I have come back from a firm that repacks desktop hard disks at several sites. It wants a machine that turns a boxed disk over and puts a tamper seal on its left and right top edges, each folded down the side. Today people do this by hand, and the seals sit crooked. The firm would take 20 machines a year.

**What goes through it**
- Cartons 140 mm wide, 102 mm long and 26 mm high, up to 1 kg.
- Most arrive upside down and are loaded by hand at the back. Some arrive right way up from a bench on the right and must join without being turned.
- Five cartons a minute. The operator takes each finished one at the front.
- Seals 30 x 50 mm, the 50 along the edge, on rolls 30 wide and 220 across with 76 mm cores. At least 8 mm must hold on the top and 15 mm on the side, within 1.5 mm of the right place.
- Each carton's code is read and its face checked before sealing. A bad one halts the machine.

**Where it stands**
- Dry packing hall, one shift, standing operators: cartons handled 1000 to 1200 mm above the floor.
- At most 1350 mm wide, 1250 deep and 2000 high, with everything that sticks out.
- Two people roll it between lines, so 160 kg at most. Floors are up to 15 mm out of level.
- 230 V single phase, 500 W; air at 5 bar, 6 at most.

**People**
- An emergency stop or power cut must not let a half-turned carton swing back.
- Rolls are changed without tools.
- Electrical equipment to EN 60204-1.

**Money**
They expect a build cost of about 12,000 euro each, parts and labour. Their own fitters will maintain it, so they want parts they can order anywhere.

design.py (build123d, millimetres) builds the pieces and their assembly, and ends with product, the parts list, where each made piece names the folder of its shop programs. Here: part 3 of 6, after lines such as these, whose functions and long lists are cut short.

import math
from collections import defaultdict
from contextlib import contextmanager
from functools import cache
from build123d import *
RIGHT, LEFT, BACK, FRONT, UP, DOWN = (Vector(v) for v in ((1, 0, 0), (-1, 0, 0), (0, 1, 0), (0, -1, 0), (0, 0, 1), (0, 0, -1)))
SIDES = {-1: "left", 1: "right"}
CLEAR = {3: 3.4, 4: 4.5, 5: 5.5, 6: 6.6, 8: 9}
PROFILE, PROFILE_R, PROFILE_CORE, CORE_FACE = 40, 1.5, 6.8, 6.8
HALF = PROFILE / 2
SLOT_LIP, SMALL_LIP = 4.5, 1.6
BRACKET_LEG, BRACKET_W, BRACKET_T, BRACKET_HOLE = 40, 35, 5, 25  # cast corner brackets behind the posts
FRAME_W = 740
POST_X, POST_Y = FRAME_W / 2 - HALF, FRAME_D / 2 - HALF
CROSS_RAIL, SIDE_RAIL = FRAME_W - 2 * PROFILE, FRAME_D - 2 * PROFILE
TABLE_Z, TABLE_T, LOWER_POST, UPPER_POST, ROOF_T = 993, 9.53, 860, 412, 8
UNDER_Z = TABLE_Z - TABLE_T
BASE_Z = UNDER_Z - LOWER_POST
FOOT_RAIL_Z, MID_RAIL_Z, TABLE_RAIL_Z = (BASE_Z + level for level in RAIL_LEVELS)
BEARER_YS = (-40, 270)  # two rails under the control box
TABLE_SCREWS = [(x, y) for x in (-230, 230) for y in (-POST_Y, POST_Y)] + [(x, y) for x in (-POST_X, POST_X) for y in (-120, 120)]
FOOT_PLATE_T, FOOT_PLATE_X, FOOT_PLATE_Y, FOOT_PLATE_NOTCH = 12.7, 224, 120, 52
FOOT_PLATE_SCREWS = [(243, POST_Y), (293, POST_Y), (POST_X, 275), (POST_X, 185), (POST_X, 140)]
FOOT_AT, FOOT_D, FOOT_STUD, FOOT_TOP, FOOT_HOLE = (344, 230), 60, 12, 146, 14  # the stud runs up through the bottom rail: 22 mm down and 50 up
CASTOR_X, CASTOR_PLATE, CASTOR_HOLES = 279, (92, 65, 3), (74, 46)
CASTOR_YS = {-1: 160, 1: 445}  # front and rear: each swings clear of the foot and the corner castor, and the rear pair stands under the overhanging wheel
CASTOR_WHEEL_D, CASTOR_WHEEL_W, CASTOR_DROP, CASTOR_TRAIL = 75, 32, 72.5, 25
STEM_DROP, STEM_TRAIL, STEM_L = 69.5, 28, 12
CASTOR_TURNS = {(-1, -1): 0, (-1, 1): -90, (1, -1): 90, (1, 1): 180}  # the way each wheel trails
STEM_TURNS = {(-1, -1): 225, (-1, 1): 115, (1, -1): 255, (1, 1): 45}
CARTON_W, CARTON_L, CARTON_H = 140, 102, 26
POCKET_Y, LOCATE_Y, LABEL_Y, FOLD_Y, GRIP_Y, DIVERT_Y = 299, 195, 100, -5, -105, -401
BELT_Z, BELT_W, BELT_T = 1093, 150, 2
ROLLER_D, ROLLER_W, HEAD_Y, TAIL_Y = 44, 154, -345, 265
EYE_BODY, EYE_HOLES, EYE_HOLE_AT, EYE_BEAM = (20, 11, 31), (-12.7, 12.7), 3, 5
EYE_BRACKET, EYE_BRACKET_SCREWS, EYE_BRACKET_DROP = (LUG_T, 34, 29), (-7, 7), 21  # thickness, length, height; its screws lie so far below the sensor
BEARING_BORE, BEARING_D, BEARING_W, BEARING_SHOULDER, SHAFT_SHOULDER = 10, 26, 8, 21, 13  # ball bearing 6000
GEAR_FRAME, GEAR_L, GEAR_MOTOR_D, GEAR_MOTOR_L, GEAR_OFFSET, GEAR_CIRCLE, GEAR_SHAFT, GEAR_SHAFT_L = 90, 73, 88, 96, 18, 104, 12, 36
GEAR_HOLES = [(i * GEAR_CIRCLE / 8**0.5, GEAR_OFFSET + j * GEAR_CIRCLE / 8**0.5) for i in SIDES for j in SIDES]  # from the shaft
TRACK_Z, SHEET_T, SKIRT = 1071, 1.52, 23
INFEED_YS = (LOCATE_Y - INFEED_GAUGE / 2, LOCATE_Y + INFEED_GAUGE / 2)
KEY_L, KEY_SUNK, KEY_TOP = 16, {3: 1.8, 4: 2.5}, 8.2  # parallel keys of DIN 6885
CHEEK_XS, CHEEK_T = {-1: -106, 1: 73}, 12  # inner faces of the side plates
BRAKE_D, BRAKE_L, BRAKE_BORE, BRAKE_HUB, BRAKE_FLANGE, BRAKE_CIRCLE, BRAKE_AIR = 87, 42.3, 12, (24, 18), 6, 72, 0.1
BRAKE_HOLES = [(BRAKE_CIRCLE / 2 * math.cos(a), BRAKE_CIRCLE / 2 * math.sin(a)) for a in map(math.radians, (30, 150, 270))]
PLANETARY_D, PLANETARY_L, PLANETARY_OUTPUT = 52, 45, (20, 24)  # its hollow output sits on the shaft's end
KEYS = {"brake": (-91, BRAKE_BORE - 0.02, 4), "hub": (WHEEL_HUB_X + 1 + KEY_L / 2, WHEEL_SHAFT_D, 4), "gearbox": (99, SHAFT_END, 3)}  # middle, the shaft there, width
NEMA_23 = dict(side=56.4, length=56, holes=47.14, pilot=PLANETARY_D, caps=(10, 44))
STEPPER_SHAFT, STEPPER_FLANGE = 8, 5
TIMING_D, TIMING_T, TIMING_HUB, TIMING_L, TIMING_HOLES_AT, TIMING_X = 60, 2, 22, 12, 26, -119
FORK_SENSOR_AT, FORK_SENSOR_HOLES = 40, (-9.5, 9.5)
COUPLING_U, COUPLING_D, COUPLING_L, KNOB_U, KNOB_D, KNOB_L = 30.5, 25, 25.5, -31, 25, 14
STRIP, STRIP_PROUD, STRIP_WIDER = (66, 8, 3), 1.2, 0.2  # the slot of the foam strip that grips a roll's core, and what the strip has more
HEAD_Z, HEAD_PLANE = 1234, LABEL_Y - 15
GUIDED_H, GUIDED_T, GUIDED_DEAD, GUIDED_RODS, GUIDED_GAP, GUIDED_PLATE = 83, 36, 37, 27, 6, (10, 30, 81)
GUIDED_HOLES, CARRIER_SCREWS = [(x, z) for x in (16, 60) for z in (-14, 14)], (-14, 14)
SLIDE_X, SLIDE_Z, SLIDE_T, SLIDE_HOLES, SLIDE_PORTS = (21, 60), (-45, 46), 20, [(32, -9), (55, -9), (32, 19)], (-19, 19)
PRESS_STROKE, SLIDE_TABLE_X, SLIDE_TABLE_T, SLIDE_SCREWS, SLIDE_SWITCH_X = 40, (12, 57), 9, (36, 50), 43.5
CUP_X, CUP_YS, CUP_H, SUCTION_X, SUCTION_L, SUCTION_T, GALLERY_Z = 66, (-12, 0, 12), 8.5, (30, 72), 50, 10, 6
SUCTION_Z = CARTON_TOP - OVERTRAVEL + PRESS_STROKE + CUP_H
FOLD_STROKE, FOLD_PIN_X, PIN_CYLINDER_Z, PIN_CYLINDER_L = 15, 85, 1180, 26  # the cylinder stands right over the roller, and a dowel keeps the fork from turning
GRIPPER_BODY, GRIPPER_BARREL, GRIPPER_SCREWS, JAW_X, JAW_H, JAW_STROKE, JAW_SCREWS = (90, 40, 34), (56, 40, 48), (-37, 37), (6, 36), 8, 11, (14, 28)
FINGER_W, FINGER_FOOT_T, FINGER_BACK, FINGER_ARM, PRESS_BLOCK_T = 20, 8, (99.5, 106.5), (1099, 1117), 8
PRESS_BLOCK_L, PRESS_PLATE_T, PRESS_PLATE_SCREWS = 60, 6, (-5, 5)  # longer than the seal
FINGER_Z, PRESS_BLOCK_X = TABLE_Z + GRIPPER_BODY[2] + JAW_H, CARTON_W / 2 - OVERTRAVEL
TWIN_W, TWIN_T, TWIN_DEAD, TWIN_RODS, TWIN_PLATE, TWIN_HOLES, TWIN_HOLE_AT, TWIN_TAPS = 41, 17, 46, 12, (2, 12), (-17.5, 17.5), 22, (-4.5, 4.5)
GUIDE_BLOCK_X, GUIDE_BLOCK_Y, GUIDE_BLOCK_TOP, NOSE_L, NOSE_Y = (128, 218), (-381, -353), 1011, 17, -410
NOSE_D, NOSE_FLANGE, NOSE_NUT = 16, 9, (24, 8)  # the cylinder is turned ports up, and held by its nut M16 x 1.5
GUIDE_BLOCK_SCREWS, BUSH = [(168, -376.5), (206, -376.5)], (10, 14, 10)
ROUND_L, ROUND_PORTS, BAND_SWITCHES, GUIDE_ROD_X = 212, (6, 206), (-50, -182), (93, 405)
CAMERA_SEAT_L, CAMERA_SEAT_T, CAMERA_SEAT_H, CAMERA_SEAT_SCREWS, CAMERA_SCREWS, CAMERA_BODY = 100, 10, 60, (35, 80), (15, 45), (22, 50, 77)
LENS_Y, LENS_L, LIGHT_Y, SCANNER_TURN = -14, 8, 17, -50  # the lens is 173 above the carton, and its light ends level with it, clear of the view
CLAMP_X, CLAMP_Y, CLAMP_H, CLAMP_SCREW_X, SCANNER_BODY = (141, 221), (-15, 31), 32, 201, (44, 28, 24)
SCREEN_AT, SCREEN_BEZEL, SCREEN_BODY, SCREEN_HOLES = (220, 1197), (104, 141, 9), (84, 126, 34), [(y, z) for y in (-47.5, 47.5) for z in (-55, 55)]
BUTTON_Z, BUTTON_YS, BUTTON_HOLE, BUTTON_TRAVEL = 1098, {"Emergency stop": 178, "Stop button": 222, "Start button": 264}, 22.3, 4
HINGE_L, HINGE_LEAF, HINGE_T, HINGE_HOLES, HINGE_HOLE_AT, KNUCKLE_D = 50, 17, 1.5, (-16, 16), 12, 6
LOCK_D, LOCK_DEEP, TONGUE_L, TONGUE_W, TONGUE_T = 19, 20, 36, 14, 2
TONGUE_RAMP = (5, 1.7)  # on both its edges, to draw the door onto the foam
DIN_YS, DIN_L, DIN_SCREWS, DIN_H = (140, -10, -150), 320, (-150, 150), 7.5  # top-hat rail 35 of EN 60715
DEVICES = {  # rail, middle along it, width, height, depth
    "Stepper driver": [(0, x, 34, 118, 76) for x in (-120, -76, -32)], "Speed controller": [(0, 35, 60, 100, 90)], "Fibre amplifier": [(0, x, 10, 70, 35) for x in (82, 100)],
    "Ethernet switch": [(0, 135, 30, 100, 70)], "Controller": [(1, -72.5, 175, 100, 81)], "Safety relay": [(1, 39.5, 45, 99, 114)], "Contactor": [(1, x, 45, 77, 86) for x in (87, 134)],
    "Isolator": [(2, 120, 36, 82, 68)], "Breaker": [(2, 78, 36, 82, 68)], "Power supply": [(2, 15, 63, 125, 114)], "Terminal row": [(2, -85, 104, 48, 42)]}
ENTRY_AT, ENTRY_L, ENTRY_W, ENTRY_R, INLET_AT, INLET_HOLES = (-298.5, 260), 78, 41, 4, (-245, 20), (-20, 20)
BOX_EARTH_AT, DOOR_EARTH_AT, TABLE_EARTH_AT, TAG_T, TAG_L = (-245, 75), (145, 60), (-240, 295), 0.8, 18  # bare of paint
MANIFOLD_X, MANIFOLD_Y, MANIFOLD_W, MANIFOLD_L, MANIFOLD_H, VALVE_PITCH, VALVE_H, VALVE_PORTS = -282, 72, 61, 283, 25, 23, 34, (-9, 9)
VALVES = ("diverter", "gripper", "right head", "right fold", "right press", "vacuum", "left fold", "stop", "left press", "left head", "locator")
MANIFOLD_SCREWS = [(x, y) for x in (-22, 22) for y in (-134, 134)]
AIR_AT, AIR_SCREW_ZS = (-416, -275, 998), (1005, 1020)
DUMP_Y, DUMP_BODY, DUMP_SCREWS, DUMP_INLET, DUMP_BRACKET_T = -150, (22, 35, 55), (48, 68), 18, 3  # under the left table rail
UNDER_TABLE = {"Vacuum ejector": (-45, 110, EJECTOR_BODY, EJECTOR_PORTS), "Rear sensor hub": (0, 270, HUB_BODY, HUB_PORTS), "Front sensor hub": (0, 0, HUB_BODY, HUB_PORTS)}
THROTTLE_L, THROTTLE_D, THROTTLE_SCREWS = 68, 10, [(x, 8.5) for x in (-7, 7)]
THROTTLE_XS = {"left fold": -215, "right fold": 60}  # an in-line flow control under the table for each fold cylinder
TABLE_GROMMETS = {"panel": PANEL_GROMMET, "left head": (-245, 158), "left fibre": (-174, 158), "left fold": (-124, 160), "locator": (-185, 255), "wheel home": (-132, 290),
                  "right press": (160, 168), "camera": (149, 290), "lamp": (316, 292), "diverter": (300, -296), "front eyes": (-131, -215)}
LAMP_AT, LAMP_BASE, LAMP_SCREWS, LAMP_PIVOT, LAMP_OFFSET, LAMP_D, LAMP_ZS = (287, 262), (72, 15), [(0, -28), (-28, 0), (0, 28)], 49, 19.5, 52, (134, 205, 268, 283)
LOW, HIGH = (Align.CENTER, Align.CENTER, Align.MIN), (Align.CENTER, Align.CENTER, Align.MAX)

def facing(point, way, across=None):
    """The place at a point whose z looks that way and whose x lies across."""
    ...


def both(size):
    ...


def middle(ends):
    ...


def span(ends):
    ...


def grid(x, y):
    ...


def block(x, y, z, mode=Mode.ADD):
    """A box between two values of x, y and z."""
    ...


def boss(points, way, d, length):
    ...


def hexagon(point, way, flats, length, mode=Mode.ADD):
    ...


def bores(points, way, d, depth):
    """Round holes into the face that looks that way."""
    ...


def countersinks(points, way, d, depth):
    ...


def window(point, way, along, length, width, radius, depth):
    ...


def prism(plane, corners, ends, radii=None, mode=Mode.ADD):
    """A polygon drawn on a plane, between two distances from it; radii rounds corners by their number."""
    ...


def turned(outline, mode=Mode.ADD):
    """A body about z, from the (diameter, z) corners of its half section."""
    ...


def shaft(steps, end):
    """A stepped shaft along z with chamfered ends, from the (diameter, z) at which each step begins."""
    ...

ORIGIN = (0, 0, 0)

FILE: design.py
def make_castor_fork(drop, trail, race, pedal=False):
    inside = CASTOR_WHEEL_W / 2 + 1
    with BuildPart() as fork:
        turned([(12.2, -11), (race - 6, -11), (race, -14), (race, -17), (12.2, -17)])
        block((-23, 23), both(2 * inside + 6), (-20, -17))
        for s in SIDES:
            prism(Plane.XZ, [(-23, -20), (23, -20), (trail + 10, -drop), (trail + 4, -drop - 10), (trail - 12, -drop - 10), (-23, 22 - drop)], (s * inside, s * (inside + 3)))
            hexagon((trail, s * (inside + 3), -drop), BACK * s, 14, 8)
        boss([(trail, -inside - 15, -drop)], BACK, 8, 2 * inside + 30)
        if pedal:
            prism(Plane.XZ, [(23, -17), (52, -24), (52, -32), (49, -32), (49, -26.5), (23, -20)], both(2 * inside + 4))
    return fork.part


@cache
def make_castor_wheel():
    d, half = CASTOR_WHEEL_D, CASTOR_WHEEL_W / 2
    side = [(8.2, half + 0.8), (22, half + 0.8), (22, half - 4), (38, half - 4), (40, half), (d - 5, half), (d, half - 3)]
    with BuildPart() as wheel:
        turned(side + [(across, -z) for across, z in side[::-1]])
    return wheel.part


def make_levelling_foot():
    with BuildPart() as foot:
        turned([(0, 0), (FOOT_D, 0), (FOOT_D, 9), (28, 13), (24, 19), (FOOT_STUD, 19), (FOOT_STUD, FOOT_TOP), (0, FOOT_TOP)])
        hexagon((0, 0, 19), UP, 19, 7)
    return foot.part


# ---------------------------------------------------------------- bought: motors, pulleys and belts

def make_stepper(size):
    side, length, pitch = size["side"], size["length"], size["holes"]
    with BuildPart() as motor:
        block(both(side), both(side), (-length, 0))
        chamfer(motor.edges().filter_by(Axis.Z), 2)
        for z in size["caps"]:  # seams between the end caps and the stack
            with BuildSketch(Plane.XY.offset(-z)):
                Rectangle(side, side)
                Rectangle(side - 1.6, side - 1.6, mode=Mode.SUBTRACT)
            extrude(amount=-1, mode=Mode.SUBTRACT)
        for x, y in grid(pitch, pitch):
            block((x - math.copysign(4.5, x), 2 * x), (y - math.copysign(4.5, y), 2 * y), (-length, -STEPPER_FLANGE), Mode.SUBTRACT)
        boss([ORIGIN], UP, size["pilot"], 1.6)
        bores([(x, y, 0) for x, y in grid(pitch, pitch)], UP, CLEAR[4], STEPPER_FLANGE)
        bores([(0, 0, 1.6)], UP, STEPPER_SHAFT + 0.1, length - 4)
        block((side / 2, side / 2 + 6), both(16), (3 - length, 13 - length))  # keyed socket
    return motor.part


def make_geared_stepper():
    output, deep = PLANETARY_OUTPUT
    motor = make_stepper(NEMA_23)
    with BuildPart() as case:
        add(motor)
        turned([(0, 0), (PLANETARY_D, 0), (PLANETARY_D, PLANETARY_L - 9), (PLANETARY_D - 1.5, PLANETARY_L - 8.5), (PLANETARY_D, PLANETARY_L - 8), (PLANETARY_D, PLANETARY_L - 1),
                (PLANETARY_D - 2, PLANETARY_L), (output + 0.1, PLANETARY_L), (output + 0.1, PLANETARY_L - deep - 0.1), (0, PLANETARY_L - deep - 0.1)])
    return case.part


def keyed_bore(d, width, ends):
    bores([(0, 0, ends[1])], UP, d, span(ends))
    block((0, d / 2 + width - KEY_SUNK[width] + 0.2), both(width), ends, Mode.SUBTRACT)


def make_gearbox_output():
    d, length = PLANETARY_OUTPUT
    with BuildPart() as output:
        Cylinder(d / 2, length, align=LOW)
        keyed_bore(BEARING_BORE, KEYS["gearbox"][2], (0, length))
    return output.part


def make_brake_body():
    """Flange, armature plate and coil on three sleeves; the disc lies between the first two, and is drawn released."""
    disc = (BRAKE_FLANGE - BRAKE_AIR, 2 * BRAKE_FLANGE + BRAKE_AIR)
    with BuildPart() as body:
        bore = BEARING_D + 2  # clear of the bearing in the cheek
        turned([(bore, 0), (BRAKE_D, 0), (BRAKE_D, BRAKE_L - 1), (BRAKE_D - 2, BRAKE_L), (bore, BRAKE_L)])
        bores([(0, 0, disc[1])], UP, BRAKE_D, span(disc))
        boss([(x, y, disc[0]) for x, y in BRAKE_HOLES], UP, 8, span(disc))
        bores([(x, y, BRAKE_L) for x, y in BRAKE_HOLES], UP, 4.3, BRAKE_L)
    return body.part


def make_brake_rotor():
    d, length = BRAKE_HUB
    with BuildPart() as rotor:
        Cylinder(d / 2, length, align=LOW)
        Cylinder(BRAKE_CIRCLE / 2 - 5, BRAKE_FLANGE, align=LOW)
        keyed_bore(BRAKE_BORE, KEYS["brake"][2], (0, length))
    return rotor.part


def make_motor_shaft(d, inside, length):
    with BuildPart() as axle:
        shaft([(d, -inside)], length)
    return axle.part


def make_gear_motor():
    with BuildPart() as motor:
        with BuildSketch(), Locations((0, GEAR_OFFSET)):
            RectangleRounded(GEAR_FRAME, GEAR_FRAME, 6)
        extrude(amount=-GEAR_L)
        with Locations((0, GEAR_OFFSET, -GEAR_L)):
            Cylinder(GEAR_MOTOR_D / 2, GEAR_MOTOR_L - 10, align=HIGH)
        with Locations((0, GEAR_OFFSET, 10 - GEAR_L - GEAR_MOTOR_L)):
            Cone(GEAR_MOTOR_D / 2 - 8, GEAR_MOTOR_D / 2 - 1, 10, align=HIGH)
        with BuildSketch(Plane.XY.offset(8 - GEAR_L)), Locations((0, GEAR_OFFSET)):  # seam between gearhead and motor
            RectangleRounded(GEAR_FRAME + 2, GEAR_FRAME + 2, 6)
            RectangleRounded(GEAR_FRAME - 1.5, GEAR_FRAME - 1.5, 6, mode=Mode.SUBTRACT)
        extrude(amount=1, mode=Mode.SUBTRACT)
        boss([ORIGIN], UP, 36, 4)
        boss([(2 - GEAR_MOTOR_D / 2, GEAR_OFFSET, -GEAR_L - 70)], LEFT, 18, 10)  # lead outlet
        bores([(x, y, 0) for x, y in GEAR_HOLES], UP, CLEAR[6], GEAR_L)
        bores([(0, 0, 4)], UP, GEAR_SHAFT + 0.1, 45)
    return motor.part


def pitch_radius(belt, teeth):
    return teeth * belt["pitch"] / (2 * math.pi)


def pulley_hub(belt):
    """Where a pulley's hub begins and ends, from the middle of its belt."""
    start = belt["width"] / 2 + 2
    return start, start + 8


def set_screw_seat(belt, bore, way):
    return way * (bore / 2 + 6) + UP * middle(pulley_hub(belt))


def make_pulley(belt, teeth, bore, flanged=True):
    radius, (start, end) = pitch_radius(belt, teeth) - belt["line"], pulley_hub(belt)
    with BuildPart() as pulley:
        with BuildSketch():
            Circle(radius)
            with PolarLocations(radius, teeth):
                Rectangle(2 * belt["tooth"] + 0.4, 0.54 * belt["pitch"], mode=Mode.SUBTRACT)
        extrude(amount=start - 1.2, both=True)
        if flanged:
            boss([(0, 0, -start), (0, 0, start - 1.2)], UP, 2 * radius + 6, 1.2)
        boss([(0, 0, start - 1.2)], UP, bore + 12, end - start + 1.2)
        Hole(bore / 2)
        for way in (RIGHT, BACK):
            bores([set_screw_seat(belt, bore, way)], way, 4, bore / 2 + 6)
    return pulley.part


def belt_point(belt, teeth, centres, s, h=0):
    """The point s along the pitch line, clockwise from the top of the first pulley, and h outside it; the second pulley lies along x."""
    r1, r2 = (pitch_radius(belt, n) for n in teeth)
    lean = math.asin((r1 - r2) / centres)
    run = centres * math.cos(lean)
    for x, r, angle, wrap in ((centres, r2, math.pi / 2 - lean, math.pi - 2 * lean), (0, r1, lean - math.pi / 2, math.pi + 2 * lean)):
        if s <= run + r * wrap or x == 0:
            short, angle = max(run - s, 0), angle - max(s - run, 0) / r
            return x + (r + h) * math.cos(angle) - short * math.sin(angle), (r + h) * math.sin(angle) + short * math.cos(angle)
        s -= run + r * wrap


def pulley_turns(belt, teeth, count, centres):
    """The angles at which the two pulleys mesh with the belt as it is drawn."""
    points = [belt_point(belt, teeth, centres, (k + 0.5) * belt["pitch"]) for k in range(count)]
    (x1, y1), (x2, y2) = min(points), max(points)
    return math.degrees(math.atan2(y1, x1)), math.degrees(math.atan2(y2, x2 - centres))


def make_timing_belt(belt, teeth, count, centres):
    pitch, land = belt["pitch"], -belt["line"] + 0.06
    tooth = [(-0.24 * pitch, land), (-0.13 * pitch, land - belt["tooth"]), (0.13 * pitch, land - belt["tooth"]), (0.24 * pitch, land)]
    with BuildPart() as loop:
        with BuildSketch():
            r1, r2 = (pitch_radius(belt, n) + belt["back"] - belt["line"] for n in teeth)
            lean = math.asin((r1 - r2) / centres)
            first, second = Vector(math.sin(lean), math.cos(lean)) * r1, Vector(math.sin(lean), math.cos(lean)) * r2 + (centres, 0)
            with BuildLine():
                Line(first, second)
                ThreePointArc(second, (centres + r2, 0), (second.X, -second.Y))
                Line((second.X, -second.Y), (first.X, -first.Y))
                ThreePointArc((first.X, -first.Y), (-r1, 0), first)
            make_face()
            Polygon(*[belt_point(belt, teeth, centres, (k + 0.5) * pitch + s, h) for k in range(count) for s, h in tooth][::-1], align=None, mode=Mode.SUBTRACT)
        extrude(amount=belt["width"] / 2, both=True)
    return loop.part


def make_lane_belt():
    with BuildPart() as belt:
        with BuildSketch():
            SlotCenterToCenter(TAIL_Y - HEAD_Y, ROLLER_D + 2 * BELT_T)
            SlotCenterToCenter(TAIL_Y - HEAD_Y, ROLLER_D, mode=Mode.SUBTRACT)
        extrude(amount=BELT_W / 2, both=True)
    return belt.part

def make_coupling():
    with BuildPart() as coupling:
        half = COUPLING_L / 2
        turned([(BEARING_BORE, 0), (COUPLING_D, 0), (COUPLING_D, half - 3), (COUPLING_D - 3, half - 3), (COUPLING_D - 3, half + 3), (COUPLING_D, half + 3), (COUPLING_D, COUPLING_L),
                (STEPPER_SHAFT, COUPLING_L), (STEPPER_SHAFT, half + 0.5), (BEARING_BORE, half + 0.5)])
        bores([(COUPLING_D / 2, 0, z) for z in (5, COUPLING_L - 5)], RIGHT, 4, COUPLING_D / 2)
    return coupling.part


def make_hand_knob():
    with BuildPart() as knob:
        turned([(BEARING_BORE, 0), (KNOB_D - 4, 0), (KNOB_D, 2), (KNOB_D, KNOB_L - 2), (KNOB_D - 4, KNOB_L), (BEARING_BORE, KNOB_L)])
        bores([(KNOB_D / 2, 0, KNOB_L / 2)], RIGHT, 4, KNOB_D / 2)
    return knob.part


def make_grip_strip():
    with BuildPart() as strip:
        with BuildSketch():
            SlotOverall(STRIP[0] + STRIP_WIDER, STRIP[1] + STRIP_WIDER)
        extrude(amount=STRIP[2] + STRIP_PROUD)
    return strip.part


def make_carton():
    with BuildPart() as carton:
        block(both(CARTON_W), both(CARTON_L), (0, CARTON_H))
    return carton.part


# ---------------------------------------------------------------- bought: cylinders, valves and fittings

def guided_ports(stroke):
    return [(x, -GUIDED_T / 2, -22) for x in (11, GUIDED_DEAD + stroke - 9)]


def make_guided_body(stroke):
    length = GUIDED_DEAD + stroke
    with BuildPart() as body:
        block((0, length), both(GUIDED_T), both(GUIDED_H))
        for z in (-7, 0, 7, 21, 31):  # switch and mounting grooves
            block((0, length), (-GUIDED_T / 2, 4 - GUIDED_T / 2), (z - 2, z + 2), Mode.SUBTRACT)
        bores([(0, 0, s * GUIDED_RODS) for s in SIDES], LEFT, 12.1, length)
        bores([ORIGIN], LEFT, 10.1, length - 6)
        bores([(x, GUIDED_T / 2, z) for x, z in GUIDED_HOLES], BACK, 5, 12)
        bores(guided_ports(stroke), FRONT, 5, 5)
    return body.part


def make_guided_rods(stroke):
    thick, width, height = GUIDED_PLATE
    back = -GUIDED_GAP - stroke
    with BuildPart() as rods:
        block((back - thick, back), both(width), both(height))
        boss([(back, 0, s * GUIDED_RODS) for s in SIDES], RIGHT, 12, GUIDED_GAP + stroke + GUIDED_DEAD - 1)
        boss([(back, 0, 0)], RIGHT, 10, GUIDED_GAP + stroke + GUIDED_DEAD - 6)
        bores([(back, 0, z) for z in CARRIER_SCREWS], RIGHT, 4, thick)
    return rods.part


def make_slide_body():
    with BuildPart() as body:
        block(SLIDE_X, both(SLIDE_T), SLIDE_Z)
        block((SLIDE_X[0] - 4, SLIDE_X[0]), both(9), SLIDE_Z)  # ball guide rail
        for s in SIDES:  # switch grooves
            block((SLIDE_SWITCH_X - 2, SLIDE_SWITCH_X + 2), (s * (SLIDE_T / 2 - 4), s * SLIDE_T / 2), SLIDE_Z, Mode.SUBTRACT)
        bores([(x, SLIDE_T / 2, z) for x, z in SLIDE_HOLES], BACK, CLEAR[3], SLIDE_T)
        bores([(middle(SLIDE_SCREWS), 0, SLIDE_Z[0])], DOWN, 4.1, 70)
        bores([(SLIDE_X[1], 0, z) for z in SLIDE_PORTS], RIGHT, 5, 4.5)
    return body.part


def make_slide_table():
    bottom = SUCTION_Z + SUCTION_T - HEAD_Z
    with BuildPart() as table:
        block(SLIDE_TABLE_X, both(SLIDE_T - 2), (bottom, bottom + SLIDE_TABLE_T))
        block((SLIDE_TABLE_X[0], SLIDE_X[0] - 1), both(SLIDE_T - 2), (bottom, 13))
        block((SLIDE_X[0] - 4.05, SLIDE_X[0]), both(9.1), (bottom + SLIDE_TABLE_T, 13), Mode.SUBTRACT)
        boss([(middle(SLIDE_SCREWS), 0, bottom)], UP, 4, SLIDE_Z[0] + 70 - bottom)
        bores([(x, 0, bottom) for x in SLIDE_SCREWS], DOWN, 4, SLIDE_TABLE_T)
    return table.part


def twin_ports(stroke):
    return [(TWIN_W / 2, 0, z) for z in (-9, 9 - TWIN_DEAD - stroke)]


def make_twin_body(stroke):
    length = TWIN_DEAD + stroke
    with BuildPart() as body:
        block(both(TWIN_W), both(TWIN_T), (-length, 0))
        block(both(4), (TWIN_T / 2 - 4, TWIN_T / 2), (-length, 0), Mode.SUBTRACT)  # switch groove
        bores([(s * TWIN_RODS, 0, 0) for s in SIDES], UP, 6.1, length - 8)
        bores([(x, TWIN_T / 2, -TWIN_HOLE_AT) for x in TWIN_HOLES], BACK, CLEAR[3], TWIN_T)
        bores(twin_ports(stroke), RIGHT, 5, 4.5)
    return body.part


def make_twin_rods(stroke):
    with BuildPart() as rods:
        block(both(TWIN_W - 1), both(TWIN_T - 1), TWIN_PLATE)
        boss([(s * TWIN_RODS, 0, TWIN_PLATE[0]) for s in SIDES], DOWN, 6, TWIN_PLATE[0] + TWIN_DEAD + stroke - 8)
        bores([(x, 0, TWIN_PLATE[1]) for x in TWIN_TAPS], UP, 3, span(TWIN_PLATE))
    return rods.part


def make_pin_cylinder():
    top = PIN_CYLINDER_L
    with BuildPart() as body:
        turned([(3.1, 0), (10, 0), (10, top - 5), (3.1, top - 5)])
        hexagon((0, 0, top - 5), UP, 11, 5)
        boss([(0, 0, top - 2.5)], FRONT, 4.5, 12)  # barb for 4 mm tube
        bores([(0, 0, top - 5)], DOWN, 3.1, 3)
    return body.part


def make_round_cylinder():
    with BuildPart() as body:
        turned([(6.1, NOSE_L), (NOSE_D, NOSE_L), (NOSE_D, 0), (20, 0), (20, -12), (17.3, -12), (17.3, 12 - ROUND_L), (20, 12 - ROUND_L), (20, -ROUND_L), (0, -ROUND_L), (0, 20 - ROUND_L), (6.1, 20 - ROUND_L)])
        for z in BAND_SWITCHES:
            turned([(16, z - 4), (18.6, z - 4), (18.6, z + 4), (16, z + 4)])
            block((8, 15), both(7), (z - 11, z + 11))
        bores([(10, 0, -z) for z in ROUND_PORTS], RIGHT, 5, 4.5)
    return body.part


def make_guide_rod():
    with BuildPart() as rod:
        shaft([(BUSH[0] - 0.02, 0)], span(GUIDE_ROD_X))
        bores([(0, 0, span(GUIDE_ROD_X))], UP, 6, 12)
    return rod.part


def gripper_ports():
    return [(x, -GRIPPER_BARREL[1] / 2, -30) for x in (-14, 14)]


def make_gripper_body():
    (length, width, height), (barrel_l, barrel_w, barrel_h) = GRIPPER_BODY, GRIPPER_BARREL
    with BuildPart() as body:
        block(both(length), both(width), (0, height))
        block(both(barrel_l), both(barrel_w), (-barrel_h, 0))
        block(both(4), (barrel_w / 2 - 4, barrel_w / 2), (-barrel_h, 0), Mode.SUBTRACT)  # switch groove
        block(both(length), both(12.1), (height - 8, height), Mode.SUBTRACT)
        block(both(length), both(18.1), (height - 8, height - 3.95), Mode.SUBTRACT)  # the jaws' T guide
        for x in (-25, -9, 9, 25):
            block((x - 2, x + 2), (-width / 2, 2 - width / 2), (8, 22), Mode.SUBTRACT)
        bores([(x, 0, 0) for x in GRIPPER_SCREWS], DOWN, 5, 14)
        bores(gripper_ports(), FRONT, 5, 5)
    return body.part


def make_gripper_jaw():
    with BuildPart() as jaw:
        block(JAW_X, both(FINGER_W), (0.05, JAW_H))
        block(JAW_X, both(12), (-7.95, JAW_H))
        block(JAW_X, both(18), (-7.95, -4))
        block((-26, JAW_X[0]), (1, 4), (-7.95, -5.5))  # its rack, which runs on under the other jaw
        block(JAW_X, (-4.8, -0.2), (-8, -4.7), Mode.SUBTRACT)
        bores([(x, 0, JAW_H) for x in JAW_SCREWS], UP, 5, 12)
    return jaw.part


def make_flow_control():
    """Screwed in along -z; the tube leaves along +x."""
    with BuildPart() as valve:
        turned([(2, -3.5), (5, -3.5), (5, 0), (8, 0), (8, 14), (5, 14), (5, 20), (0, 20), (0, 8), (2, 8)])
        hexagon((0, 0, 14), UP, 8, 2.5)
        boss([(0, 0, 7)], RIGHT, 7.8, 16)
        bores([(16, 0, 7)], RIGHT, 2, 16)
        bores([(16, 0, 7)], RIGHT, 4.1, 10)
    return valve.part


def throttle_places():
    """Each lies in line with its valve."""
    return {name: (x, MANIFOLD_Y + valve_y(name)) for name, x in THROTTLE_XS.items()}


def make_inline_flow_control():
    """It hangs under z = 0, with its tubes along x and its two needles toward +y."""
    axis, web = -THROTTLE_D / 2, 13
    needles = [(x, web, axis) for x in (-16, 16)]
    with BuildPart() as valve:
        block(both(44), (0, web), (-THROTTLE_D, 0))
        boss([(-THROTTLE_L / 2, 0, axis)], RIGHT, THROTTLE_D, THROTTLE_L)
        boss(needles, BACK, 4, 7)
        boss(lifted(needles, BACK, 7), BACK, 7, 5)  # knobs
        for needle in needles:
            hexagon(needle, BACK, 7, 2.5)  # lock nut
        bores([(THROTTLE_L / 2, 0, axis)], RIGHT, 2, THROTTLE_L)
        for way in (LEFT, RIGHT):
            bores([way * THROTTLE_L / 2 + UP * axis], way, 4.1, 10)
        bores([(x, y, 0) for x, y in THROTTLE_SCREWS], UP, CLEAR[3], THROTTLE_D)
    return valve.part


def make_push_fitting():
    with BuildPart() as fitting:
        turned([(2, -3.5), (5, -3.5), (5, 0), (7.8, 0), (7.8, 13), (4.1, 13), (4.1, 3), (2, 3)])
    return fitting.part


def make_suction_cup():
    with BuildPart() as cup:
        turned([(1.5, 4.5), (5, 4.5), (5, 0), (4.8, -3), (4.2, -5.5), (6, -CUP_H), (5.4, -CUP_H), (1.5, 0.8 - CUP_H)])
        hexagon(ORIGIN, DOWN, 8, 3)
        Hole(0.75)
    return cup.part


def make_reed_switch():
    with BuildPart() as switch:
        block(both(20), both(4), (-4, 0.5))
    return switch.part


def valve_y(name):
    return (VALVES.index(name) - (len(VALVES) - 1) / 2) * VALVE_PITCH


def make_valve_manifold():
    with BuildPart() as manifold:
        block(both(MANIFOLD_W), both(MANIFOLD_L), (0, MANIFOLD_H))
        bores([(x, y, 0) for x, y in MANIFOLD_SCREWS], DOWN, CLEAR[4], MANIFOLD_H)
        boss([(0, -MANIFOLD_L / 2, 12)], FRONT, 15, 16)  # push-in inlet for 8 mm tube
        bores([(0, -MANIFOLD_L / 2 - 16, 12)], FRONT, 8.1, MANIFOLD_L + 8)
    return manifold.part


def make_silencer():
    with BuildPart() as silencer:
        turned([(0, 0), (16, 0), (16, 5), (14, 5), (11, 17), (0, 18)])
    return silencer.part


def make_solenoid_valve(coils, outlets):
    width = VALVE_PITCH - 1
    with BuildPart() as valve:
        block((-26, 24), both(width), (0, VALVE_H))
        for s in SIDES:
            wound = s > 0 or coils == 2
            start = 24 if s > 0 else -26
            block((start, s * 47), both(width - 2), (1.5, VALVE_H - 0.5))
            if wound:
                block((s * 47, s * 78), both(width), (4, VALVE_H))
                boss([(s * 78, 0, 18)], RIGHT * s, 20, 6)
                block((s * 50, s * 78), both(width - 1), (VALVE_H, VALVE_H + 31))
                boss([(s * 50, 0, VALVE_H + 22)], LEFT * s, 17, 19)  # the plug's gland
        bores([(x, 0, VALVE_H) for x in VALVE_PORTS[:outlets]], UP, 4.1, 12)
    return valve.part


def make_dump_valve():
    """It hangs by its bracket, with inlet and silencer in front, the outlet's elbow behind and the coil below."""
    width, depth, height = DUMP_BODY
    low, elbow = -DUMP_BRACKET_T - height, depth / 2 + 10
    with BuildPart() as valve:
        block(both(30), (-depth / 2, DUMP_SCREWS[1] + 9), (-DUMP_BRACKET_T, 0))
        block(both(width), both(depth), (low, 0))
        block(both(width), both(29), (low - 43, low))
        block(both(width - 1), (-44, 0), (low - 43, low - 15))  # plug
        boss([(0, -depth / 2, -DUMP_INLET)], FRONT, 15, 16)
        boss([(0, -depth / 2, -DUMP_INLET - 20)], FRONT, 12, 18)
        boss([(0, depth / 2, -DUMP_INLET - 10)], BACK, 13, 10)
        boss([(0, elbow, -DUMP_INLET - 2)], DOWN, 15, 28)
        bores([(0, -depth / 2 - 16, -DUMP_INLET)], FRONT, 8.1, 16)
        bores([(0, elbow, -DUMP_INLET - 30)], DOWN, 8.1, 16)
        bores([(0, y, 0) for y in DUMP_SCREWS], UP, CLEAR[6], DUMP_BRACKET_T)
    return valve.part


def make_air_unit():
    """Filter regulator with gauge, bowl guard and wall bracket; the air runs along y."""
    wall, post, low = -FRAME_W / 2 - AIR_AT[0], -POST_Y - AIR_AT[1], -45
    with BuildPart() as unit:
        turned([(0, -141), (16, -141), (16, -132), (26, -130), (26, -123), (36, -121), (44, -114), (44, -33), (26, -33), (26, 28), (19, 28), (19, 47), (0, 47)])
        block(both(42), both(42), (-33, 24))
        chamfer(unit.edges().filter_by(Axis.Z).filter_by(lambda e: abs(e.length - 57) < 0.01 and abs(e.center().X) > 20), 4)
        with BuildSketch(Plane.XY.offset(-102)), PolarLocations(22, 4, 45):  # windows of the bowl guard
            Rectangle(3, 8)
        extrude(amount=62, mode=Mode.SUBTRACT)
        boss([(-21, 0, -4)], LEFT, 52, 13)  # gauge
        block((21, wall), both(26), (-20, 22))
        prism(Plane.YZ, [(post - 10, -6), (-20, low), (16, low), (16, 29), (post - 10, 29)], (wall - 3, wall))
        bores([(wall, post, z - AIR_AT[2]) for z in AIR_SCREW_ZS], RIGHT, CLEAR[6], 3)
        boss([(0, 21, 0)], BACK, 15, 16)
        bores([(0, 37, 0)], BACK, 8.1, 58)
        bores([(0, -21, 0)], FRONT, 13.2, 10)  # G1/4
    return unit.part


def make_slide_valve():
    with BuildPart() as valve:
        turned([(7, -8), (13.2, -8), (13.2, 0), (19, 0), (19, 8), (26, 8), (26, 36), (19, 36), (19, 46), (12, 46), (12, 66), (7, 66)])
    return valve.part


def make_under_table_unit(size, ports):
    """A box that hangs under the table by two screws, with a row of sockets in its front."""
    length, width, height = size
    with BuildPart() as unit:
        block(both(length), both(width), (-height, 0))
        fillet(unit.edges().filter_by(Axis.Z), 3)
        bores([(x, 0, 0) for x in both(length - 12)], UP, CLEAR[4], height)
        boss([(x, -width / 2, -height / 2) for x in sockets(length, ports)], FRONT, 8, 6)
    return unit.part


def sockets(length, count):
    return [(k - (count - 1) / 2) * (length - 24) / count for k in range(count)]


# ---------------------------------------------------------------- bought: sensors and controls

def make_fork_sensor():
    disc = CHEEK_XS[-1] - CHEEK_T - TIMING_X + TIMING_L - TIMING_T / 2
    with BuildPart() as sensor:
        block((TIMING_HOLES_AT - 4, FORK_SENSOR_AT + 8), both(10), (0, disc + 8))
        block((FORK_SENSOR_AT - 4, FORK_SENSOR_AT + 4), both(26), (0, 4))
        block((0, TIMING_D / 2 + 2), both(10), (disc - 2.5, disc + 2.5), Mode.SUBTRACT)
        bores([(FORK_SENSOR_AT, y, 0) for y in FORK_SENSOR_HOLES], DOWN, CLEAR[3], 4)
    return sensor.part


def make_carton_sensor():
    """It looks along x."""
    depth, thick, height = EYE_BODY
    with BuildPart() as sensor:
        block((EYE_HOLE_AT - depth, EYE_HOLE_AT), (0, thick), both(height))
        window((EYE_HOLE_AT, thick / 2, EYE_BEAM), RIGHT, UP, 12, 7, 1, 0.4)
        bores([(0, 0, z) for z in EYE_HOLES], FRONT, 3.2, thick)
    return sensor.part


def make_fibre_head():
    with BuildPart() as head:
        turned([(0, 15), (6, 15), (6, 0), (4, 0), (4, -9), (0, -9)])
        hexagon(ORIGIN, DOWN, 10, 2.4)
    return head.part


def make_camera():
    thick, width, height = CAMERA_BODY
    with BuildPart() as camera:
        block((-thick, 0), both(width), (0, height))
        boss([(-thick / 2, LENS_Y, 0)], DOWN, 12, LENS_L)
        boss([(-thick / 2, LIGHT_Y, 0)], DOWN, 20, LENS_L)
        bores([(0, 0, z) for z in CAMERA_SCREWS], RIGHT, 3, 8)
    return camera.part


def make_scanner():
    length, width, height = SCANNER_BODY
    with BuildPart() as scanner:
        block(both(length), both(width), (0, height))
        fillet(scanner.edges().filter_by(Axis.X), 2)
        window((0, -width / 2, height / 2), FRONT, RIGHT, 32, 14, 2, 1.5)
        bores([ORIGIN], DOWN, CLEAR[5], height)
    return scanner.part


def make_touch_screen():
    (width, height, thick), (body_w, body_h, depth) = SCREEN_BEZEL, SCREEN_BODY
    with BuildPart() as screen:
        block((-thick, 0), both(width), both(height))
        fillet(screen.edges().filter_by(Axis.X), 4)
        block((0, depth), both(body_w), both(body_h))
        window((-thick, 0, 0), LEFT, BACK, 66, 110, 1, 1)
        bores([(0, y, z) for y, z in SCREEN_HOLES], RIGHT, 3, 7)
    return screen.part


def make_button_body():
    with BuildPart() as body:
        turned([(0, -45), (20, -45), (20, -16), (22, -16), (22, 0), (29, 0), (29, 3), (23, 4), (23, 8), (18.2, 8), (18.2, -BUTTON_TRAVEL - 4), (0, -BUTTON_TRAVEL - 4)])
    return body.part


def make_button_cap(mushroom=False):
    head = [(18, 17), (38, 17), (40, 19), (40, 23), (30, 27), (0, 28)] if mushroom else [(18, 12), (16, 13), (0, 13)]
    with BuildPart() as cap:
        turned([(0, -4), (18, -4), *head])
    return cap.part


def make_lamp_base():
    d, height = LAMP_BASE
    with BuildPart() as base:
        turned([(12, 0), (d - 6, 0), (d - 6, height - 5), (d, height - 5), (d, height), (0, height), (0, height - 5), (12, height - 5)])
        block((-8, 8), both(30), (height, LAMP_PIVOT))
        boss([(-8, 0, LAMP_PIVOT)], RIGHT, 44, 16)
        boss([(8, 0, LAMP_PIVOT)], RIGHT, 12, 20)
        countersinks([(x, y, height) for x, y in LAMP_SCREWS], UP, 4, height)
    return base.part


def make_lamp_pole():
    with BuildPart() as pole:
        turned([(0, 18), (20, 18), (20, 45), (17, 45), (17, 111), (24, 111), (24, LAMP_ZS[0]), (LAMP_D - 4, LAMP_ZS[0]), (LAMP_D, LAMP_ZS[0] + 4), (LAMP_D, LAMP_ZS[1]), (0, LAMP_ZS[1])])
        boss([(8 - LAMP_OFFSET, 0, 0)], RIGHT, 44, 2 * (LAMP_OFFSET - 8))
        bores([(8 - LAMP_OFFSET, 0, 0)], LEFT, 12.1, 20)
    return pole.part


def make_lamp_tier(height):
    with BuildPart() as tier:
        turned([(0, 0), (LAMP_D, 0), (LAMP_D, height - 1), (LAMP_D - 2, height), (0, height)])
    return tier.part


def make_hinge_leaf(fixed):
    """A corner hinge along z: the fixed leaf lies on the face x = 0, the moving one on y = 0."""
    pin, knuckles = (2.25, 2.25), [(-HINGE_L / 2, -9), (9, HINGE_L / 2)] if fixed else [(-8.9, 8.9)]
    turn = lambda a, b: (a, b) if fixed else (b, a)
    with BuildPart() as leaf:
        block(*turn((0, HINGE_T), (-HINGE_LEAF, -1.5)), both(HINGE_L))
        for ends in knuckles:
            block(*turn((0, HINGE_T), (-1.5, pin[1])), ends)
            boss([(*pin, ends[0])], UP, KNUCKLE_D, span(ends))
        if fixed:
            boss([(*pin, -HINGE_L / 2)], UP, 3, HINGE_L)
        else:
            bores([(*pin, HINGE_L / 2)], UP, 3.1, HINGE_L)
        bores([(*turn(HINGE_T, -HINGE_HOLE_AT), z) for z in HINGE_HOLES], Vector(*turn(1, 0)), CLEAR[3], HINGE_T)
    return leaf.part


def make_lock_housing():
    with BuildPart() as housing:
        turned([(12.1, 1 - LOCK_DEEP), (LOCK_D, 1 - LOCK_DEEP), (LOCK_D, 0), (23, 0), (21, 2.5), (12.1, 2.5)])
    return housing.part


def make_lock_plug():
    with BuildPart() as plug:
        turned([(0, -LOCK_DEEP), (15, -LOCK_DEEP), (15, 0.9 - LOCK_DEEP), (12, 0.9 - LOCK_DEEP), (12, 2.6), (15, 2.6), (15, 3.5), (0, 3.5)])
        block(both(7), both(7), (-LOCK_DEEP - TONGUE_T + 0.2, -LOCK_DEEP))
        block(both(8), both(1.5), (-4, 3.5), Mode.SUBTRACT)
        bores([(0, 0, -LOCK_DEEP - TONGUE_T)], DOWN, 4, 9)
    return plug.part


def make_lock_tongue():
    with BuildPart() as tongue:
        half, (run, fall) = TONGUE_W / 2, TONGUE_RAMP
        block((-8, TONGUE_L), both(TONGUE_W), (-TONGUE_T, 0))
        fillet(tongue.edges().filter_by(Axis.Z), 3)
        for s in SIDES:
            prism(Plane.YZ, [(s * half, 0), (s * (half - run), 0), (s * half, -fall)], (TONGUE_L / 2, TONGUE_L), mode=Mode.SUBTRACT)
        block(both(7.1), both(7.1), (-TONGUE_T, 0), Mode.SUBTRACT)
    return tongue.part


def make_din_rail():
    half = [(13.5, 0), (13.5, DIN_H - 1), (17.5, DIN_H - 1), (17.5, DIN_H), (12.5, DIN_H), (12.5, 1)]
    with BuildPart() as rail:
        prism(Plane.YZ, half + [(-y, z) for y, z in half[::-1]], both(DIN_L))
        bores([(x, 0, 1) for x in DIN_SCREWS], UP, CLEAR[4], 1)
    return rail.part


def make_device(name):
    """A unit for the top-hat rail: its back clips round the rail's lips, and its terminals lie on two shoulders."""
    _, _, width, height, depth = DEVICES[name][0]
    shoulder, count = 0.7 * depth, max(int(width // 8), 1)
    with BuildPart() as device:
        block(both(width), both(height), (-4, shoulder))
        block(both(width), both(0.6 * height), (shoulder, depth - 4))
        block(both(width), both(35.1), (-1, 0), Mode.SUBTRACT)
        block(both(width), both(33.8), (-4, 0), Mode.SUBTRACT)
        for s in SIDES:
            block(both(width - 3), (s * 0.34 * height, s * 0.46 * height), (shoulder - 3, shoulder), Mode.SUBTRACT)
        for k in range(min(count, 8) - 1):  # vents, lamps or dividers in its face
            x = (k + 1) * width / min(count, 8) - width / 2
            block((x - 0.75, x + 0.75), both(0.4 * height), (depth - 5.5, depth), Mode.SUBTRACT)
    return device.part


def make_mains_inlet():
    with BuildPart() as inlet:
        block(both(50), both(22), (0, 3))
        block(both(27), both(19), (-20, 0))
        fillet(inlet.edges().filter_by(Axis.Z), 2.5)
        window((0, 0, 3), UP, RIGHT, 23, 15, 2, 17)
        boss([(-7, -2, -14), (0, 2, -14), (7, -2, -14)], UP, 3, 14)
        bores([(x, 0, 3) for x in INLET_HOLES], UP, CLEAR[3], 3)
    return inlet.part


# ---------------------------------------------------------------- the machine, in its order of assembly

PLACES, BODIES = defaultdict(list), defaultdict(list, frame=[])
JOINS, JOINTS, STOPS, SPRINGS, DRIVES, COUPLES, CABLES, FLOWS, SCREW_PIECES = [], [], [], [], [], [], [], [], {}
STEPS, STATIONS = [[]], [Location()]
SCREW_KINDS = {"Cap screw": "ISO4762", "Button screw": "ISO7380", "Sunk screw": "ISO10642", "Set screw": "ISO4026"}


@contextmanager
def station(place):
    """Places, points and ways inside are given in this frame."""
    STATIONS.append(STATIONS[-1] * place)
    yield
    STATIONS.pop()


def world(point):
    return [round(v, 4) for v in (STATIONS[-1] * Pos(*point)).position]


def heading(way):
    return [round(b - a, 4) for a, b in zip(world(ORIGIN), world(way))]


def step(names, way=UP, travel=60, path=None, **how):
    move = {} if "in_place" in how else {"path": [heading(p) for p in path]} if path else {"from": heading(way), "travel": travel}
    STEPS[-1].append({"put": names, **move, **how})


@contextmanager
def group(name, way=UP, travel=60, **how):
    """What is put inside is built on the bench, and then goes in as one."""
    STEPS.append([])
    yield
    steps = STEPS.pop()
    STEPS[-1].append({"group": name, "steps": steps})
    step(["@" + name], way, travel, **how)


def copy_of(name, place, body):
    PLACES[name].append(STATIONS[-1] * place)
    copy = f"{name}-{len(PLACES[name])}"
    BODIES[body].append(copy)
    return copy


def put(name, place, way=UP, travel=60, body="frame", **how):
    """One copy, or a list of them, coming from that way."""
    names = [copy_of(name, p, body) for p in (place if isinstance(place, list) else [place])]
    step(names, way, travel, **how)
    return names if isinstance(place, list) else names[0]


def put_unit(parts, way=UP, travel=60):
    """The (name, place, body) parts of one bought unit."""
    names = [copy_of(*part) for part in parts]
    step(names, way, travel)
    return names


def screws(kind, d, length, points, way, body="frame", shaken=False, **how):
    """Set screws, screws on what moves and those that a drive shakes are set with thread lock."""
    locked = shaken or kind == "Set" or not body.endswith(("frame", "door"))
    name = f"{kind} screw M{d}x{length}" + ", thread lock" * locked
    SCREW_PIECES[name] = {"bought": f"{SCREW_KINDS[kind + ' screw']} M{d}x{length}", "finish": "zinc steel"}
    return put(name, [facing(p, way) for p in points], way, length + 15, body, **how)


def slot_nuts(points, way, along, small=False, d=6):
    """Hammer nuts under points of a profile's face; each drops in and turns a quarter."""
    for point in points:
        place = facing(Vector(point) - way * (SMALL_LIP if small else SLOT_LIP), way, along)
        put(f"Hammer nut M{5 if small else d}", place, way, 20, turn={"at": world(point), "axis": heading(way), "angle": 90})


def lifted(points, way, distance):
    return [Vector(p) + way * distance for p in points]


def join(how, first, *others):
    JOINS.extend([first, other, how] for other in others)


def clinch_nuts(sheet, d, points, way, body="frame"):
    join("press", sheet, *put(f"Clinch nut M{d}", [facing(p, way) for p in points], way, 6, body))


def joint(name, kind, on, at, axis, travel=None, **words):
    JOINTS.append({"name": name, "type": kind, "on": on, "moves": name, "at": world(at), "axis": heading(axis), **({"range": list(travel)} if travel else {}), **words})


def drive(name, by, rated, peak, speed, brake=False):
    DRIVES.append({"joint": name, "by": list(by), "rated": rated, "peak": peak, "speed": speed, "brake": brake})


def bearing(point, way, body, axle):
    """A bearing pressed on a journal up to the shoulder at that point; its outer ring slides into the seat."""
    inner, _ = put_unit([("Bearing inner ring", facing(point, way), body), ("Bearing outer ring", facing(point, way), "frame")], way, 50)
    join("press", axle, inner)


def spring(name, size, point, way, body, **how):
    """A coil spring that stands at a point of the frame and presses on that body."""
    copy = put(name, facing(point, way), **how)
    SPRINGS.append({"copy": copy, "from": ["frame", world(point)], "to": [body, world(Vector(point) + way * size["fitted_length"])]})


PORTS, TERMINALS = {}, {}  # where a tube or lead ends: body, point and the way it leaves; the free terminals of each unit in the box


def port(name, point, way, body="frame"):
    PORTS[name] = (body, world(point), heading(way))


def earth_tag(name, body="frame", **how):
    """A ring terminal on bare metal at the station's origin; its lead leaves along x."""
    put("Earth tag", Pos(), UP, 15, body, **how)
    port(name, (TAG_L, 0, 2.4), RIGHT, body)


def earth_stud(name, sheet, place, body="frame"):
    with station(place):
        join("press", sheet, put("Earth stud", Pos(0, 0, -SHEET_T), DOWN, 15, body))
        earth_tag(name, body)
        put("Locking nut M4", Pos(0, 0, TAG_T), UP, 15, body)


def flow_controls(name, points, way, outlets, body="frame"):
    for k, (point, outlet) in enumerate(zip(points, outlets)):
        put("Flow control", facing(point, way, outlet), way, 15, body)
        port(f"{name} {'AB'[k]}", Vector(point) + way * 7 + outlet * 16, outlet, body)


def reed_switch(title, name, point, way, along, body="frame"):
    """The switch that a cylinder carries in its groove, as a part of that unit."""
    port(f"{name} switch", Vector(point) + along * 10 - way * 1.5, along, body)
    return f"{title} switch", facing(point, way, along), body


def eye(name, point, seat, looks, screw=16):
    """A photoelectric sensor that lies on a face, with the middle between its screws at that point."""
    with station(facing(point, looks.cross(seat), looks)):
        put("Carton sensor", Pos(), BACK, 20)
        screws("Cap", 3, screw, [(0, EYE_BODY[1], z) for z in EYE_HOLES], BACK)
        port(name, (EYE_HOLE_AT - EYE_BODY[0], EYE_BODY[1] / 2, -8), LEFT)


def bracket_screws(top):
    return [Vector(top) + (0, y, -EYE_BRACKET_DROP) for y in EYE_BRACKET_SCREWS]


def bracket_eye(name, top, screw):
    """A sensor that looks to the right from a bracket, whose top edge has its middle at that point."""
    put("Sensor bracket", Pos(top), LEFT, 15)
    screws("Cap", 5, screw, lifted(bracket_screws(top), LEFT, EYE_BRACKET[0]), LEFT)
    eye(name, Vector(top) + LEFT * EYE_BRACKET[0] / 2, UP, RIGHT)


def rail_along_x(y, z, start=-CROSS_RAIL / 2, bolts_from=UP):
    return facing((start, y, z), RIGHT, bolts_from)


def cross_rails(name, ys, z, way):
    put(name, [rail_along_x(y, z) for y in ys], way, 50)
    for s in SIDES:
        screws("Cap", 8, 45, [(s * (POST_X + CORE_FACE), y, z) for y in ys], RIGHT * s)


def side_rails(name, z, brackets, over_post=0):
    """A rail between the posts of each side, on corner brackets that stand above or below it."""
    for s in SIDES:
        put(name, facing((s * POST_X, -SIDE_RAIL / 2 - over_post, z), BACK, RIGHT * s), RIGHT * s, 50)
        for end in SIDES:
            corner, inward = Vector(s * POST_X, end * SIDE_RAIL / 2, z) + brackets * HALF, FRONT * end
            on_rail, on_post = corner + inward * BRACKET_HOLE, corner + brackets * BRACKET_HOLE
            slot_nuts([on_rail], brackets, BACK)
            slot_nuts([on_post], inward, UP)
            put("Corner bracket", facing(corner, brackets, inward), RIGHT * s, 50)
            screws("Cap", 6, 16, [on_rail + brackets * BRACKET_T], brackets, path=[brackets * 38, RIGHT * s * 60])
            screws("Cap", 6, 16, [on_post + inward * BRACKET_T], inward, path=[inward * 38, RIGHT * s * 60])


def castor(name, top, place, drop, trail, turn):
    swung = place * Rot(0, 0, turn)
    put_unit([(top, place, "frame"), (f"{top.rpartition(' ')[0]} fork", swung, f"{name} swivel"),
              (f"{top.rpartition(' ')[0]} wheel", swung * facing((trail, 0, -drop), BACK), f"{name} roll")], DOWN, 40)
    with station(swung):
        joint(f"{name} swivel", "hinge", "frame", (0, 0, -14), UP)
        joint(f"{name} roll", "hinge", f"{name} swivel", (trail, 0, -drop), BACK)


def build_lower_frame():
    corners = grid(2 * POST_X, 2 * POST_Y)
    posts = put("Lower post", [facing((x, y, BASE_Z), UP, (x, 0, 0)) for x, y in corners])
    for post, (x, y) in zip(posts, corners):
        out = Vector(0, y).normalized()
        join("snap", post, put("Slot cover", facing(Vector(x, y, BASE_Z) + out * HALF, UP, out.cross(UP)), out, 15))
    for name, z in (("Yellow cross rail", FOOT_RAIL_Z), ("Yellow cross rail", MID_RAIL_Z), ("Cross rail", TABLE_RAIL_Z)):
        cross_rails(name, (-POST_Y, POST_Y), z, UP)
    side_rails("Foot rail", FOOT_RAIL_Z, UP)
    side_rails("Bearer rail", MID_RAIL_Z, DOWN)
    side_rails("Side rail", TABLE_RAIL_Z, DOWN)
    cross_rails("Yellow cross rail", BEARER_YS, MID_RAIL_Z, UP)
    under = BASE_Z - FOOT_PLATE_T
    for i, j in CASTOR_TURNS:
        corner, name = lambda x, y, z=under: (i * x, j * y, z), f"{'front' if j < 0 else 'rear'} {SIDES[i]}"
        slot_nuts([corner(x, y, BASE_Z) for x, y in FOOT_PLATE_SCREWS[:2]], DOWN, RIGHT)
        slot_nuts([corner(x, y, BASE_Z) for x, y in FOOT_PLATE_SCREWS[2:]], DOWN, BACK)
        with group(f"{name} castor unit", DOWN, 30):
            put("Foot plate" if j < 0 else "Rear foot plate", facing(corner(POST_X, POST_Y, middle((under, BASE_Z))), UP * i * j, RIGHT * i))
            castor(f"{name} castor", "Castor plate", Pos(*corner(CASTOR_X, CASTOR_YS[j])), CASTOR_DROP, CASTOR_TRAIL, CASTOR_TURNS[i, j])
            for x in both(CASTOR_HOLES[0]):
                heads = [corner(CASTOR_X + x, CASTOR_YS[j] + y, under - CASTOR_PLATE[2]) for y in both(CASTOR_HOLES[1])]
                screws("Button", 8, 16, heads, DOWN, path=[DOWN * 17, RIGHT * i * x, DOWN * 120])
        screws("Cap", 6, 25, [corner(x, y) for x, y in FOOT_PLATE_SCREWS], DOWN)
        castor(f"{name} corner castor", "Corner castor stem", Pos(*corner(POST_X, POST_Y, BASE_Z)), STEM_DROP, STEM_TRAIL, STEM_TURNS[i, j])
        with group(f"{name} foot", DOWN, 30):
            put("Levelling foot", Pos(*corner(*FOOT_AT, 0)))
            put("Thin nut M12", facing(corner(*FOOT_AT), DOWN), UP, 40)


def build_table():
    slot_nuts([(x, y, UNDER_Z) for x, y in TABLE_SCREWS[:4]], UP, RIGHT)
    slot_nuts([(x, y, UNDER_Z) for x, y in TABLE_SCREWS[4:]], UP, BACK)
    with group("table"):
        table = put("Table", Pos(0, 0, TABLE_Z))
        for name, y in (("Upper post", -POST_Y), ("Yellow upper post", POST_Y)):
            put(name, [Pos(s * POST_X, y, TABLE_Z) for s in SIDES])
        put("Infeed stub", [Pos(POST_X, y, TABLE_Z) for y in INFEED_YS])
        screws("Sunk", 8, 30, [(x, y, UNDER_Z) for x, y in grid(2 * POST_X, 2 * POST_Y) + [(POST_X, y) for y in INFEED_YS]], DOWN)
    screws("Sunk", 6, 20, [(x, y, TABLE_Z) for x, y in TABLE_SCREWS], UP)
    join("press", table, *put("Grommet", [Pos(x, y, TABLE_Z) for x, y in TABLE_GROMMETS.values()], UP, 20))
    with station(facing((*TABLE_EARTH_AT, UNDER_Z), DOWN, FRONT)):
        way_in = [UP * 70, RIGHT * 700]
        earth_tag("table earth", path=way_in)
        screws("Button", 4, 8, [(0, 0, TAG_T)], UP, path=way_in)
    for name, (x, y, (length, width, height), count) in UNDER_TABLE.items():
        put("Sensor hub" if "hub" in name else name, Pos(x, y, UNDER_Z), DOWN)
        screws("Cap", 4, 5 * round((height + 8) / 5), [(x + dx, y, UNDER_Z - height) for dx in both(length - 12)], DOWN, path=[DOWN * 70, FRONT * 700])
        for k, dx in enumerate(sockets(length, count)):
            port(f"{name} {k}", (x + dx, y - width / 2 - 6, UNDER_Z - height / 2), FRONT)
    for name, (x, y) in throttle_places().items():
        with station(Pos(x, y, UNDER_Z)):
            put("In-line flow control", Pos(), DOWN)
            screws("Cap", 3, 16, [(dx, dy, -THROTTLE_D) for dx, dy in THROTTLE_SCREWS], DOWN, path=[DOWN * 70, FRONT * 700])
            for end, way in (("inlet", LEFT), ("outlet", RIGHT)):
                port(f"{name} throttle {end}", way * THROTTLE_L / 2 + DOWN * THROTTLE_D / 2, way)

def build_gripper():
    with station(Pos(0, GRIP_Y, TABLE_Z)):
        top = GRIPPER_BODY[2]
        sides = {s: Pos(0, 0, top) * Rot(0, 0, 90 - 90 * s) for s in SIDES}
        switch = reed_switch("Gripper", "gripper", (0, GRIPPER_BARREL[1] / 2, -32), BACK, DOWN)
        body, *jaws, _ = put_unit([("Gripper body", Pos(), "frame"), *[("Gripper jaw", sides[s], f"{SIDES[s]} jaw") for s in SIDES], switch], UP, 70)
        screws("Cap", 5, 20, [(x, 0, -TABLE_T) for x in GRIPPER_SCREWS], DOWN, shaken=True)
        flow_controls("gripper", gripper_ports(), FRONT, (LEFT, RIGHT))
        for s in SIDES:
            name = f"{SIDES[s]} jaw"
            with station(sides[s]):
                level = middle(FINGER_ARM) - TABLE_Z - top
                put("Gripper finger", Pos(0, 0, JAW_H), body=name)
                screws("Sunk", 5, 16, [(x, 0, JAW_H + FINGER_FOOT_T) for x in JAW_SCREWS], UP, name)
                plate = put("Press plate", facing((PRESS_BLOCK_X + PRESS_BLOCK_T, 0, level), RIGHT, UP), LEFT, 30, name)
                screws("Sunk", 3, 30, [(FINGER_BACK[1], y, level) for y in PRESS_PLATE_SCREWS], RIGHT, name)
                join("glue", plate, put("Press block", facing((PRESS_BLOCK_X, 0, level), RIGHT, UP), LEFT, 30, name))
                joint(name, "slide", "frame", (middle(JAW_X), 0, -4), RIGHT, (0, JAW_STROKE))
        drive("right jaw", (body, jaws[1]), 160, 190, 50)
        COUPLES.append({"follows": "left jaw", "drive": "right jaw", "ratio": 1, "between": jaws, "unit": True})


def belt_places(belt, teeth, count, first, second):
    """The places of a belt and its two pulleys on shafts along x; the first pulley's hub looks left, the second's right."""
    along = Vector(second) - Vector(first)
    loop, turns = facing(first, RIGHT, along), pulley_turns(belt, teeth, count, along.length)
    return loop, loop * Rot(0, 0, turns[0]) * Rot(180, 0, 0), loop * Pos(along.length, 0, 0) * Rot(0, 0, turns[1])


def pulley(name, belt, bore, place, body):
    with station(place):
        copy = put(name, Pos(), DOWN, 35, body)
        for way in (RIGHT, BACK):
            screws("Set", 4, 6, [set_screw_seat(belt, bore, way)], way, body)
    return copy
